**Product: double-ended ratcheting ring wrench, 10 and 11 mm**

**Who needs it and why**
- Fitters and mechanics who run M6 and M7 nuts and bolts up and down in cramped places.
- A plain ring wrench must come off the nut after every stroke. This one stays on.

**What it must do**
- Drive 10 mm hexagons at one end and 11 mm at the other.
- Tighten and loosen right-hand threads.
- Run nuts down long studs.
- Drive again after a handle swing of no more than 35 degrees, measured on a real nut.
- Leave a loose nut where it is on the return stroke: drag of 0.1 N m at most.

**Loads**
- Working torque: 20 N m at either end.
- Overload: 40 N m once, after which it still works normally.
- Hand pull at working torque: 250 N at most.
- A drop of 1 m onto a steel floor must not stop it working.

**Interfaces**
- Openings to ISO 691: 10.04 to 10.19 mm and 11.04 to 11.19 mm across flats.

**Size and mass**
- Length: 155 mm at most.
- Head width: 22 mm at most at the 10 mm end, 25 mm at the 11 mm end.
- Thickness: 11 mm at most anywhere.
- Mass: 85 g at most.

**Environment**
- Workshop and vehicle use, with damp, oil and dirty hands.
- No loose pieces, and nothing for the user to adjust.

**Volume and cost**
- 20,000 a year.
- A middle-priced trade tool. Tooling is acceptable where the volume pays for it.
- Processes and suppliers are open.

The designer's answer:

## What the torque does inside a 22 mm head

The opening takes up most of each head. A 10.1 mm hexagon measures 11.7 mm over its corners, so the ratchet has to work in the ring between there and 22 mm.

One tooth carries the torque. Its thrust acts on a lever of 8.26 mm at the small end and 9.18 mm at the large one:

- Small end: 20,000 / 8.26 = 2.42 kN.
- Large end: 20,000 / 9.18 = 2.18 kN.

The small end is the governing case, and the single overload doubles it.

The hand sets the length. With the pull centred 100 mm from the wheel, 20 N m takes 20,000 / 100 = 200 N. Wheel centres 118 mm apart allow that grip, with the last finger at the very end of the tool. A hand 85 mm wide that stays wholly on the tool pulls about 85 mm out and needs 20,000 / 85 = 235 N.

## How many teeth the swing allows

The smallest M6 nut (9.78 mm) in the largest opening (10.19 mm) turns by about 10 degrees before it bears. I allow another 2.5 degrees for pawl overtravel and play. That leaves 22.5 of the 35 degrees for one pitch, so 16 teeth would just do. I take 21 and 22 teeth, with pitches of 17.1 and 16.4 degrees, to keep a reserve.

## Choices that shape the tool

| Question | Option | Result |
|---|---|---|
| Body | Solid steel shank with pockets for the wheels | A solid core between the heads weighs about 20 g (2.6 cm³), which takes the tool to about 93 g. Each pocket also needs a cover. Rejected |
| | **Two steel plates, riveted over a light spacer** | About 75 g; flat pieces, and one plate closes both heads |
| Teeth | 72 fine teeth | Scaled down, the tooth face is 0.27 mm high: 2,420 / (3.8 × 0.27) = 2,400 MPa on one tooth. Several would have to share the load accurately. Rejected |
| | **21 and 22 coarse teeth, one pawl** | 2,420 / (3.8 × 0.92) = 690 MPa |
| Loosening | Reversing lever | Needs a second driving nose and a control through the plate. Rejected |
| | **Turn the tool over** | The hexagon goes right through, so either face fits the nut |
| Pawl spring | Straight coil | The line between its two seats passes 3 mm from the pivot, through the pawl's boss of 4.3 mm radius. Rejected |
| | **Bow of flat strip** | Goes round the pawl's tail inside the 4 mm gap |

## Wheels that are their own bearings

Each wheel is a toothed flange between two hubs. The hubs run in the plates' bores with 0.15 mm of play on the diameter, and the flange is trapped between the plates. The bores are 15.5 and 18 mm. A ring 2.25 mm wide round each gives heads of 20 and 22.5 mm, which just cover tooth tips of 19.4 and 22.2 mm.

The openings are 10.1 and 11.1 mm across flats. A round groove in each corner makes the flats bear on the nut and leaves its corners free. Both mouths have a lead-in, because either face may go on first.

## A pawl that load holds in

The pawl is a strut between tooth and rivet. The tooth's thrust passes 1.2 mm from the pivot, on the wheel's side, so a harder pull seats the nose more firmly. The spring only has to return the pawl.

The tooth gaps of both wheels are cut to the same seated nose, with the pivots 15.3 and 16.8 mm from the wheel centres. One pawl therefore serves both ends. The large head is laid out like the small one turned half round, so both drive clockwise seen from above.

The teeth lift the pawl by about 11 degrees. At 15 degrees its tail meets a horn on the spacer, so a knock cannot overstrain the spring. A lip on the pawl and a steep heel on the spacer should keep the spring's ends in their notches in a drop.

## Rivets that set the gap

Four rivets have 5.4 mm shoulders, 4 mm long. These set the gap between the plates. Flanges and pawls are 3.8 mm thick, so riveting cannot pinch them. The outer two rivets are also the pawls' pivots. Shear in their two 3.5 mm tenons is 2,420 / (2 × 9.62) = 126 MPa.

The spacer fills the shank, locates on the inner two rivets and carries no drive load, so it can be plastic.

## Pieces and how they are made

| Piece | Number | Material | Process | What the process asks |
|---|---|---|---|---|
| Plate | 2 | C45, 1.9 mm, 42 HRC, satin chrome | Pierced, blanked, bores reamed, hardened, plated | One thickness; symmetric, so one die makes both |
| Spacer | 1 | PA6-GF30 | Injection moulded | 2 mm walls, 1 degree of draft |
| Wheels | 1 of each | 42CrMo4, 50 HRC, blackened and oiled | Cold forged, hexagon broached, teeth milled, hardened, ground | Straight teeth, 0.6 mm root radius |
| Pawl | 2 | 42CrMo4, 50 HRC, oiled | Fine-blanked, bore reamed, hardened, faces ground | Flat, with rounded corners |
| Pawl spring | 2 | Spring steel strip, 0.2 mm | Sheared and formed on a multi-slide | Wide bend radius |
| Rivet | 4 | 23MnB4, nickel plated | Cold headed, middle hardened, ends set at assembly | Steps along one axis; soft ends |

At 20,000 tools a year, the dies, mould and heading tools are spread over 20,000 to 80,000 pieces each. No finished parts are bought, only strip, wire, moulding compound and grease.

## Building the stack from one side

1. Lay the lower plate in a nest with its rounded edge down.
2. Stand the rivets in it and set their lower ends, so that they stay upright.
3. Add the spacer, the wheels and the pawls.
4. Squeeze each spring into place; grease teeth, hubs and pivots.
5. Lay on the upper plate, clamp, and set the upper rivet ends.
6. Turn each wheel once round and test it under torque.

## Check against the brief

| Target | Verdict |
|---|---|
| Openings to ISO 691 | Met: 10.1 and 11.1 mm |
| Tighten and loosen; long studs | Met: turned over to loosen; open right through |
| Swing of 35 degrees on the nut | Met: about 30 with every play at its worst |
| Return drag of 0.1 N m | To be tested; estimate 0.015 N m |
| 20 N m working | To be tested; tooth root estimated at 1,180 MPa against a yield of about 1,450; fatigue under repeated pulls must still be worked out |
| 40 N m once | To be tested; the tooth root's peak doubles and yields locally, and the small wheel's tooth should give way from about 50 N m. Shear in the pawl rivets' soft tenons doubles to 252 MPa, to be checked against their yield before release |
| Pull of 250 N | Met: 200 N at 100 mm, about 235 N with the whole hand on the tool |
| 1 m drop | To be tested |
| Length of 155 mm | Met: 139.3 mm |
| Heads of 22 and 25 mm | Met: 20 and 22.5 mm |
| Thickness of 11 mm | Met: 9.6 mm over the rivet heads, 8 mm over the wheels |
| Mass of 85 g | Met: about 75 g |
| Damp and oil | To be tested; wheels, pawls and the bare springs rely on being kept oiled |
| No loose pieces, no adjustment | Met: riveted shut |
| 20,000 a year, middle price | Processes suit the volume; not costed |

Trade-offs I accept, and points still open:

- **Strength:** one coarse tooth will not reach the ISO 1711-1 test torques for solid ring wrenches, 58 and 73 N m. The tool must be sold on its own rating.
- **Tooth tips:** their corners should bed in by about 0.002 mm at 20 N m and 0.01 mm at 40 N m.
- **Dirt:** the heads are open at their edges, so grit can get in and the grease needs renewing. This stays open: a trial with dirty grease must show whether the heads need a seal, which the model lacks.
- **Spring force:** about 2.5 N at rest, but perhaps 1.3 N at the slack end of the tolerances. Whether that still seats the pawl through stiff grease is to be tested; if not, the bow needs more preload.

design.py (build123d, millimetres) builds the pieces and their assembly, and ends with product, the parts list, where each made piece names the folder of its shop programs. Its other words: bodies: what moves as one, the first standing still; joins: how the copies of a body hold; joints: a tree, each at 0 in the pose drawn; holds_by: the pair that keeps a setting, or hand, or load; flexible: thin and springy; stops: copies that meet at the end of a range; followers: pushed along until they touch; springs: their two ends; order: each copy with the way it comes from, and how far; show: about six seconds of the product at work; set: formed after fitting; yearly: how many are made in a year; spec: the ratings, loads, sizes and flows of such a product.

FILE: design.py
"""Double-ended ratcheting ring wrench, 10 x 11: two riveted plates, a spacer, and a wheel, pawl and bow spring in each head.

Seen from above, both heads drive clockwise; the wrench is turned over to loosen.
"""
from collections import namedtuple
from math import acos, atan2, cos, degrees, hypot, radians, sin, tan

from build123d import *


# Heads. The large one is the small one's layout turned half round; neck and pivot count from the wheel's centre.
Head = namedtuple("Head", "x turn nut d bore neck pivot teeth hex_angle")
SMALL = Head(x=0, turn=0, nut=10, d=20, bore=15.5, neck=22.5, pivot=15.3, teeth=21, hex_angle=41)
LARGE = Head(x=118, turn=180, nut=11, d=22.5, bore=18, neck=23.5, pivot=16.8, teeth=22, hex_angle=27)
HEADS = (SMALL, LARGE)

# Plates and spacer
PLATE_T = 1.9  # stock strip
GAP = 4  # set by the four rivets' shoulders
SHANK_W = 11
NECK_R = 6
EDGE_R = 0.5  # the outer edge is rounded no more than blanking and tumbling leave it
SPACER_W, DRAFT = 10.8, 1
SPACER_WALL, SPACER_HOLE = 2, 5.6
POCKET_R, FLOOR_R = 1.5, 0.8

# Rivets
RIVET_D = 3.5  # the tenons fill the plates' holes once they are set
PAWL_BORE, PIVOT_PLAY = 5.5, 0.1
SHOULDER_D = PAWL_BORE - PIVOT_PLAY  # wider than the heads, so that it keeps its length while they are formed
BODY_RIVET_PITCH = 35  # centred between the pawls' rivets, so that the spacer fits either way round
PAWL_RIVET_X = (SMALL.x + SMALL.pivot, LARGE.x - LARGE.pivot)
BODY_RIVET_X = tuple((sum(PAWL_RIVET_X) + side * BODY_RIVET_PITCH) / 2 for side in (-1, 1))
RIVET_X = sorted(BODY_RIVET_X + PAWL_RIVET_X)
RIVET_HEAD_D, RIVET_HEAD_H, RIVET_RIM_H = 4.6, 0.9, 0.4
DIMPLE_D, DIMPLE_H = 0.8, 0.1  # the lower heads are like the upper ones

# Wheels
WHEEL_H = 8
HUB_PLAY, END_FLOAT = 0.15, 0.2  # on ground faces
FLANGE_T = GAP - END_FLOAT  # also the pawl's thickness
HUB_CHAMFER = 0.2
HUB_ROOT_R = 0.2  # the bores' inner edges are chamfered to clear it
HEX_PLAY = 0.1  # ISO 691 openings for 10 and 11 mm hexagons (M6 and M7 nuts)
HEX_RELIEF_R = 0.9  # a round groove in each corner, so that the flats bear on the nut and its corners go free
MOUTH_RATIO, MOUTH_ANGLE = 1.2, 30  # lead-in: its diameter to the nut's size, its slope to the face
TOOTH_H, GAP_ANGLE = 1.5, 76  # depth of a tooth gap, and the angle from its driving face to its ramp

# Pawl, seated. From here on, places count from its pivot, with the wheel toward -x.
BOSS_R = 4.3
NOSE, NOSE_W, NOSE_R = Vector(-7.7, -3.1), 3.8, 0.6  # the corner that fills a tooth gap; its radius is the teeth's root radius too
NOSE_ANGLE = 38  # the tooth's thrust passes on the wheel's side of the pivot and holds the nose in
BACK_ANGLE, BELLY_ANGLE, TAIL_ANGLE = -90, -70, 67  # where three straight sides touch the boss
SEAT_SETBACK, SEAT_ANGLE, SEAT_R = 4, 30, 0.5  # notch for the spring
LIP_LENGTH, LIP_R = 6, 0.6  # the lip hooks over the spring's tip and keeps it in when the wrench is dropped
CORNER_R, TAIL_R = 1, 1.4  # other corners of pawl and spacer, and the pawl's tail
PAWL_LIFT = 15  # until its tail meets the spacer's horn; the teeth lift it by about 11

# Spring, and the end of the spacer
SPRING_T, SPRING_W, SPRING_R = 0.2, 3.4, 4.5
SPRING_FOOT = Vector(10.5, 2.8)  # its tip in the spacer's notch
SPRING_LINE = 32  # direction of its thrust from tip to tip
SPRING_PRELOAD = 14  # degrees that it opens when free: 1 mm from tip to tip, 2.5 N
HORN_X, HEEL_X = 6.4, 12.2  # ends of the spacer's two edges
HEEL_ANGLE = 15  # steep enough to keep the spring's foot in its notch, with room for the bow to bulge

MID_Z = RIVET_HEAD_H + PLATE_T + GAP / 2


def polar(length, angle):
    return Vector(length, 0).rotate(Axis.Z, angle)


def boss_corner(first, second):
    """Where two sides that touch the pawl's boss at these angles meet."""
    return polar(BOSS_R / cos(radians(second - first) / 2), (first + second) / 2)


FACE_ANGLE = NOSE_ANGLE - 90
RAMP_ANGLE = FACE_ANGLE + GAP_ANGLE
SEAT = polar(BOSS_R, BACK_ANGLE) + polar(SEAT_SETBACK, BACK_ANGLE - 90)
LIP_ANGLE = BACK_ANGLE + 90 - SEAT_ANGLE
SPRING_TIP = SEAT + polar(SEAT_R / sin(radians(SEAT_ANGLE / 2)), LIP_ANGLE + SEAT_ANGLE / 2) - polar(SEAT_R, SPRING_LINE)
NOTCH = SPRING_FOOT - polar(CORNER_R, SPRING_LINE) + Vector(tan(radians(45 - HEEL_ANGLE / 2)), 1) * CORNER_R


def at_wheel(head):
    return Location((head.x, 0, MID_Z), head.turn)


def at_pivot(head):
    return at_wheel(head) * Pos(head.pivot, 0)


def tip_d(head):
    """The tooth gaps reach down to the seated nose, so one pawl serves both wheels."""
    return 2 * (hypot(head.pivot + NOSE.X, NOSE.Y) + TOOTH_H)


def at_gap(head):
    """The corner of the tooth gap that holds the nose, on a wheel whose hexagon has its corners on x."""
    return Rot(Z=-head.hex_angle) * Pos(NOSE + (head.pivot, 0))


def make_plate():
    """Inner face on z = 0, small bore at the origin. It is symmetric, so the lower plate is the same piece turned over."""
    with BuildPart() as plate:
        with BuildSketch() as outline:
            with Locations((SMALL.x, 0)):
                Rectangle(LARGE.x - SMALL.x, SHANK_W, align=(Align.MIN, Align.CENTER))
            for head in HEADS:
                neck = Vector(head.neck, SHANK_W / 2)
                flare = polar(head.d / 2, degrees(atan2(neck.Y, neck.X) + acos(head.d / 2 / neck.length)))
                with Locations(Location((head.x, 0), head.turn)):
                    Circle(head.d / 2)
                    Polygon((flare.X, -flare.Y), (neck.X, -neck.Y), neck, flare, align=None)
            fillet([v for v in outline.vertices() if abs(abs(v.Y) - SHANK_W / 2) < 0.01], NECK_R)
        extrude(amount=PLATE_T)
        fillet(plate.edges().group_by(Axis.Z)[-1], EDGE_R)
        for head in HEADS:
            with Locations(Location((head.x, 0, 0), (180, 0, 0))):
                CounterSinkHole(head.bore / 2, head.bore / 2 + HUB_ROOT_R, counter_sink_angle=90)
        with Locations(*[(x, 0) for x in RIVET_X]):
            Hole(RIVET_D / 2)
    return plate.part


def make_spacer():
    """Cored out from below. Each end has a notch for a spring's foot, and a horn that stops the pawl."""
    heel_y = NOTCH.Y - (HEEL_X - NOTCH.X) / tan(radians(HEEL_ANGLE))
    end = [(HORN_X, SPACER_W / 2), (HORN_X, NOTCH.Y), (NOTCH.X, NOTCH.Y), (HEEL_X, heel_y), (HEEL_X, -SPACER_W / 2)]
    left, right = PAWL_RIVET_X
    with BuildPart() as spacer:
        with BuildSketch() as outline:
            Polygon(*[(left + x, y) for x, y in end], *[(right - x, -y) for x, y in end], align=None)
            fillet(outline.vertices(), CORNER_R)
        extrude(amount=GAP)
        with BuildSketch() as pockets:
            with Locations(((left + right) / 2, 0)):
                Rectangle(right - left - 2 * (HEEL_X + SPACER_WALL), SPACER_W - 2 * SPACER_WALL)
            with Locations(*[(x, 0) for x in BODY_RIVET_X]):
                Rectangle(SPACER_HOLE + 2 * SPACER_WALL, SPACER_W, mode=Mode.SUBTRACT)
            fillet(pockets.vertices(), POCKET_R)
        extrude(amount=GAP - SPACER_WALL, mode=Mode.SUBTRACT)
        draft(spacer.faces() - spacer.faces().filter_by(Plane.XY), Plane.XY, DRAFT)
        fillet(spacer.edges().filter_by(Plane.XY).group_by(Axis.Z)[1], FLOOR_R)
        with Locations(*[(x, 0) for x in BODY_RIVET_X]):
            Hole(SPACER_HOLE / 2)
    return spacer.part


def make_wheel(head):
    """A toothed flange between two hubs; corners of the hexagon on x."""
    hub_r, mouth_r = (head.bore - HUB_PLAY) / 2, MOUTH_RATIO * head.nut / 2
    corner_r = (head.nut + HEX_PLAY) / 2 / cos(radians(30))
    with BuildSketch() as tooth_gap:
        with Locations(at_gap(head)):
            Polygon((0, 0), polar(NOSE_W, FACE_ANGLE), polar(NOSE_W, RAMP_ANGLE), align=None)
        fillet(tooth_gap.vertices(), NOSE_R)
    with BuildPart() as wheel:
        Cylinder(hub_r, WHEEL_H)
        chamfer(wheel.edges().filter_by(GeomType.CIRCLE), HUB_CHAMFER)
        with BuildSketch():
            Circle(tip_d(head) / 2)
            with PolarLocations(0, head.teeth):
                add(tooth_gap.sketch, mode=Mode.SUBTRACT)
        extrude(amount=FLANGE_T / 2, both=True)
        hub_edges = wheel.edges().filter_by(GeomType.CIRCLE).filter_by(lambda edge: abs(edge.radius - hub_r) < 0.01)
        fillet(hub_edges.sort_by(Axis.Z)[1:-1], HUB_ROOT_R)
        with BuildSketch():
            RegularPolygon(corner_r, 6)
            with PolarLocations(corner_r - HEX_RELIEF_R, 6):
                Circle(HEX_RELIEF_R)
        extrude(amount=WHEEL_H, both=True, mode=Mode.SUBTRACT)
        with Locations(Plane.XY.offset(WHEEL_H / 2), Plane.YX.offset(WHEEL_H / 2)):
            CounterSinkHole(head.nut / 4, mouth_r, counter_sink_angle=180 - 2 * MOUTH_ANGLE)
    return wheel.part


def make_wheel_10():
    return make_wheel(SMALL)


def make_wheel_11():
    return make_wheel(LARGE)


def make_pawl():
    """A strut from tooth to rivet, with a lipped notch for the spring and a tail for the stop."""
    corners = [
        (NOSE, NOSE_R),
        (NOSE + polar(NOSE_W, FACE_ANGLE), CORNER_R),
        (SEAT + polar(LIP_LENGTH, LIP_ANGLE), LIP_R),
        (SEAT, SEAT_R),
        (boss_corner(BACK_ANGLE, BELLY_ANGLE), BOSS_R),
        (boss_corner(BELLY_ANGLE, TAIL_ANGLE), TAIL_R),
        (boss_corner(TAIL_ANGLE, 180), BOSS_R),
        (NOSE + polar((-BOSS_R - NOSE.X) / cos(radians(RAMP_ANGLE)), RAMP_ANGLE), CORNER_R),
    ]
    with BuildPart() as pawl:
        with BuildSketch() as outline:
            Polygon(*[point for point, _ in corners], align=None)
            for point, radius in corners:
                fillet(outline.vertices().sort_by_distance(point)[0], radius)
        extrude(amount=FLANGE_T / 2, both=True)
        Hole(PAWL_BORE / 2)
    return pawl.part


def make_pawl_spring():
    """A bow of strip on edge, as it sits between the pawl's notch and the spacer's."""
    (x0, y0, _), (x1, y1, _) = SPRING_TIP, SPRING_FOOT
    with BuildPart() as spring:
        with BuildSketch() as bow:
            Polygon((x0, y0), (x1, y0), (x1, y1), (x1 - SPRING_T, y1), (x1 - SPRING_T, y0 + SPRING_T), (x0, y0 + SPRING_T), align=None)
            outer, inner = bow.vertices().sort_by_distance((x1, y0, 0))[:2]
            fillet(outer, SPRING_R + SPRING_T)
            fillet(bow.vertices().sort_by_distance(inner)[0], SPRING_R)
        extrude(amount=SPRING_W / 2, both=True)
    return spring.part


def make_rivet():
    """As set: a shoulder that keeps the plates apart, and a low domed head on each plate."""
    face, r = GAP / 2 + PLATE_T, RIVET_HEAD_D / 2
    top, rise = face + RIVET_HEAD_H, RIVET_HEAD_H - RIVET_RIM_H
    with BuildPart() as rivet:
        with BuildSketch(Plane.XZ):
            with BuildLine():
                Polyline((DIMPLE_D / 2, top), (0, top - DIMPLE_H), (0, 0), (RIVET_D / 2, 0), (RIVET_D / 2, face), (r, face), (r, top - rise))
                TangentArc((DIMPLE_D / 2, top), (r, top - rise), tangent=(1, 0))
            make_face()
        revolve(axis=Axis.Z)
        mirror(about=Plane.XY)
        Cylinder(SHOULDER_D / 2, GAP)
    return rivet.part


if __name__ == "__main__":
    plate, pawl, spring, rivet = make_plate(), make_pawl(), make_pawl_spring(), make_rivet()
    assembly = Compound(children=[
        Location((0, 0, MID_Z - GAP / 2), (180, 0, 0)) * plate,  # Plate-1
        Location((0, 0, MID_Z + GAP / 2)) * plate,  # Plate-2
        Location((0, 0, MID_Z - GAP / 2)) * make_spacer(),  # Spacer-1
        at_wheel(SMALL) * Rot(Z=SMALL.hex_angle) * make_wheel_10(),  # Wheel 10-1
        at_wheel(LARGE) * Rot(Z=LARGE.hex_angle) * make_wheel_11(),  # Wheel 11-1
        *[at_pivot(head) * pawl for head in HEADS],  # Pawl
        *[at_pivot(head) * spring for head in HEADS],  # Pawl spring
        *[Location((x, 0, MID_Z)) * rivet for x in RIVET_X],  # Rivet
    ])

UP, DOWN = [0, 0, 1], [0, 0, -1]
ENDS = [(head, f"wheel {head.nut}", f"pawl {head.nut}", n) for n, head in enumerate(HEADS, 1)]
RIVETS = [f"Rivet-{n}" for n, _ in enumerate(RIVET_X, 1)]
TORQUE, GRIP_X = 20, 100  # working N m at either head, which bears twice that once, and where the hand pulls


def tooth_thrust(head, sign=1):
    """The force with which a tooth bears on the pawl's nose at that torque; sign -1: the nose on the tooth."""
    contact = NOSE + polar((TOOTH_H + NOSE_R / tan(radians(GAP_ANGLE / 2))) / 2, FACE_ANGLE)
    lever = (contact + (head.pivot, 0)).cross(polar(1, NOSE_ANGLE)).Z
    return {"newtons": round(1000 * TORQUE / lever), "way": polar(sign, NOSE_ANGLE + head.turn), "at": (at_pivot(head) * Pos(contact)).position}


product = {
    "name": "Double-ended ratcheting ring wrench 10 x 11",
    "yearly": 20000,
    "pieces": {
        "Plate": {"folder": "plate", "material": "steel C45", "finish": "satin chrome"},
        "Spacer": {"folder": "spacer", "material": "PA6-GF30", "finish": "#453e3d plastic"},
        "Wheel 10": {"folder": "wheel_10", "material": "alloy steel 42CrMo4", "finish": "blackened steel"},
        "Wheel 11": {"folder": "wheel_11", "material": "alloy steel 42CrMo4", "finish": "blackened steel"},
        "Pawl": {"folder": "pawl", "material": "alloy steel 42CrMo4", "finish": "#6f6350 oiled steel"},
        "Pawl spring": {"folder": "pawl_spring", "material": "spring steel", "finish": "#b9aa7d tempered steel", "flexible": True},
        "Rivet": {"folder": "rivet", "material": "bolt steel 23MnB4", "finish": "nickel", "set": True},
    },
    "bodies": {
        "handle": ["Plate-1", "Plate-2", "Spacer-1", *RIVETS],
        **{wheel: [f"Wheel {head.nut}-1"] for head, wheel, _, _ in ENDS},
        **{pawl: [f"Pawl-{n}"] for _, _, pawl, n in ENDS},
    },
    "joins": [[rivet, plate, "stake"] for rivet in RIVETS for plate in ("Plate-1", "Plate-2")],
    "joints": [
        # A wheel turns all round in the handle, but only clockwise from above: the other way its pawl locks it
        *[{"name": wheel, "type": "hinge", "on": "handle", "moves": wheel, "at": at_wheel(head).position, "axis": DOWN,
           "holds_by": [f"Pawl-{n}", f"Wheel {head.nut}-1"]} for head, wheel, _, n in ENDS],
        *[{"name": pawl, "type": "hinge", "on": "handle", "moves": pawl, "at": at_pivot(head).position, "axis": UP,
           "range": [0, PAWL_LIFT]} for head, _, pawl, _ in ENDS],
    ],
    # At 0 the floor of a tooth gap stops the pawl; the spacer's horn only catches it if a knock throws it.
    "stops": [{"joint": pawl, "at": PAWL_LIFT, "between": [f"Pawl-{n}", "Spacer-1"]} for _, _, pawl, n in ENDS],
    "followers": [{"joint": pawl, "between": [f"Pawl-{n}", f"Wheel {head.nut}-1"], "toward": -1} for head, _, pawl, n in ENDS],
    # Both tips rock freely in their notches; at the pawl's stop the bow is closed by 1.9 mm and strained by 0.46%.
    "springs": [{"copy": f"Pawl spring-{n}", "from": ["handle", (at_pivot(head) * Pos(SPRING_FOOT)).position],
                 "to": [pawl, (at_pivot(head) * Pos(SPRING_TIP)).position]} for head, _, pawl, n in ENDS],
    "order": [
        {"put": ["Plate-1"]},
        {"put": RIVETS, "from": UP, "travel": 12},  # their lower ends are set now, on an orbital riveter, so that they stand upright
        {"put": ["Spacer-1"], "from": UP, "travel": 25},
        {"put": ["Wheel 10-1", "Wheel 11-1"], "from": UP, "travel": 25},
        {"put": ["Pawl-1", "Pawl-2"], "from": UP, "travel": 30},
        {"put": ["Pawl spring-1", "Pawl spring-2"], "from": UP, "travel": 38},  # each is squeezed before it goes in, and teeth, hubs and pivots are greased
        {"put": ["Plate-2"], "from": UP, "travel": 55},  # then the upper ends are set
    ],
    "show": [{"move": {wheel: stroke * 4 * 360 / head.teeth}, "seconds": seconds}
             for head, wheel, _, _ in ENDS for stroke in (1, 2, 3) for seconds in (0.8, 0.25)],
    "spec": {
        "size": [139, 22.5, 9.6],
        "grams": 75,
        "loads": [
            *[{"on": f"Pawl-{n}", **tooth_thrust(head)} for head, _, _, n in ENDS],
            *[{"on": f"Wheel {head.nut}-1", **tooth_thrust(head, -1)} for head in HEADS],
            {"on": "Plate-2", "newtons": 1000 * TORQUE / GRIP_X, "way": [0, -1, 0], "at": [GRIP_X, SHANK_W / 2, MID_Z + GAP / 2]},
        ],
    },
}
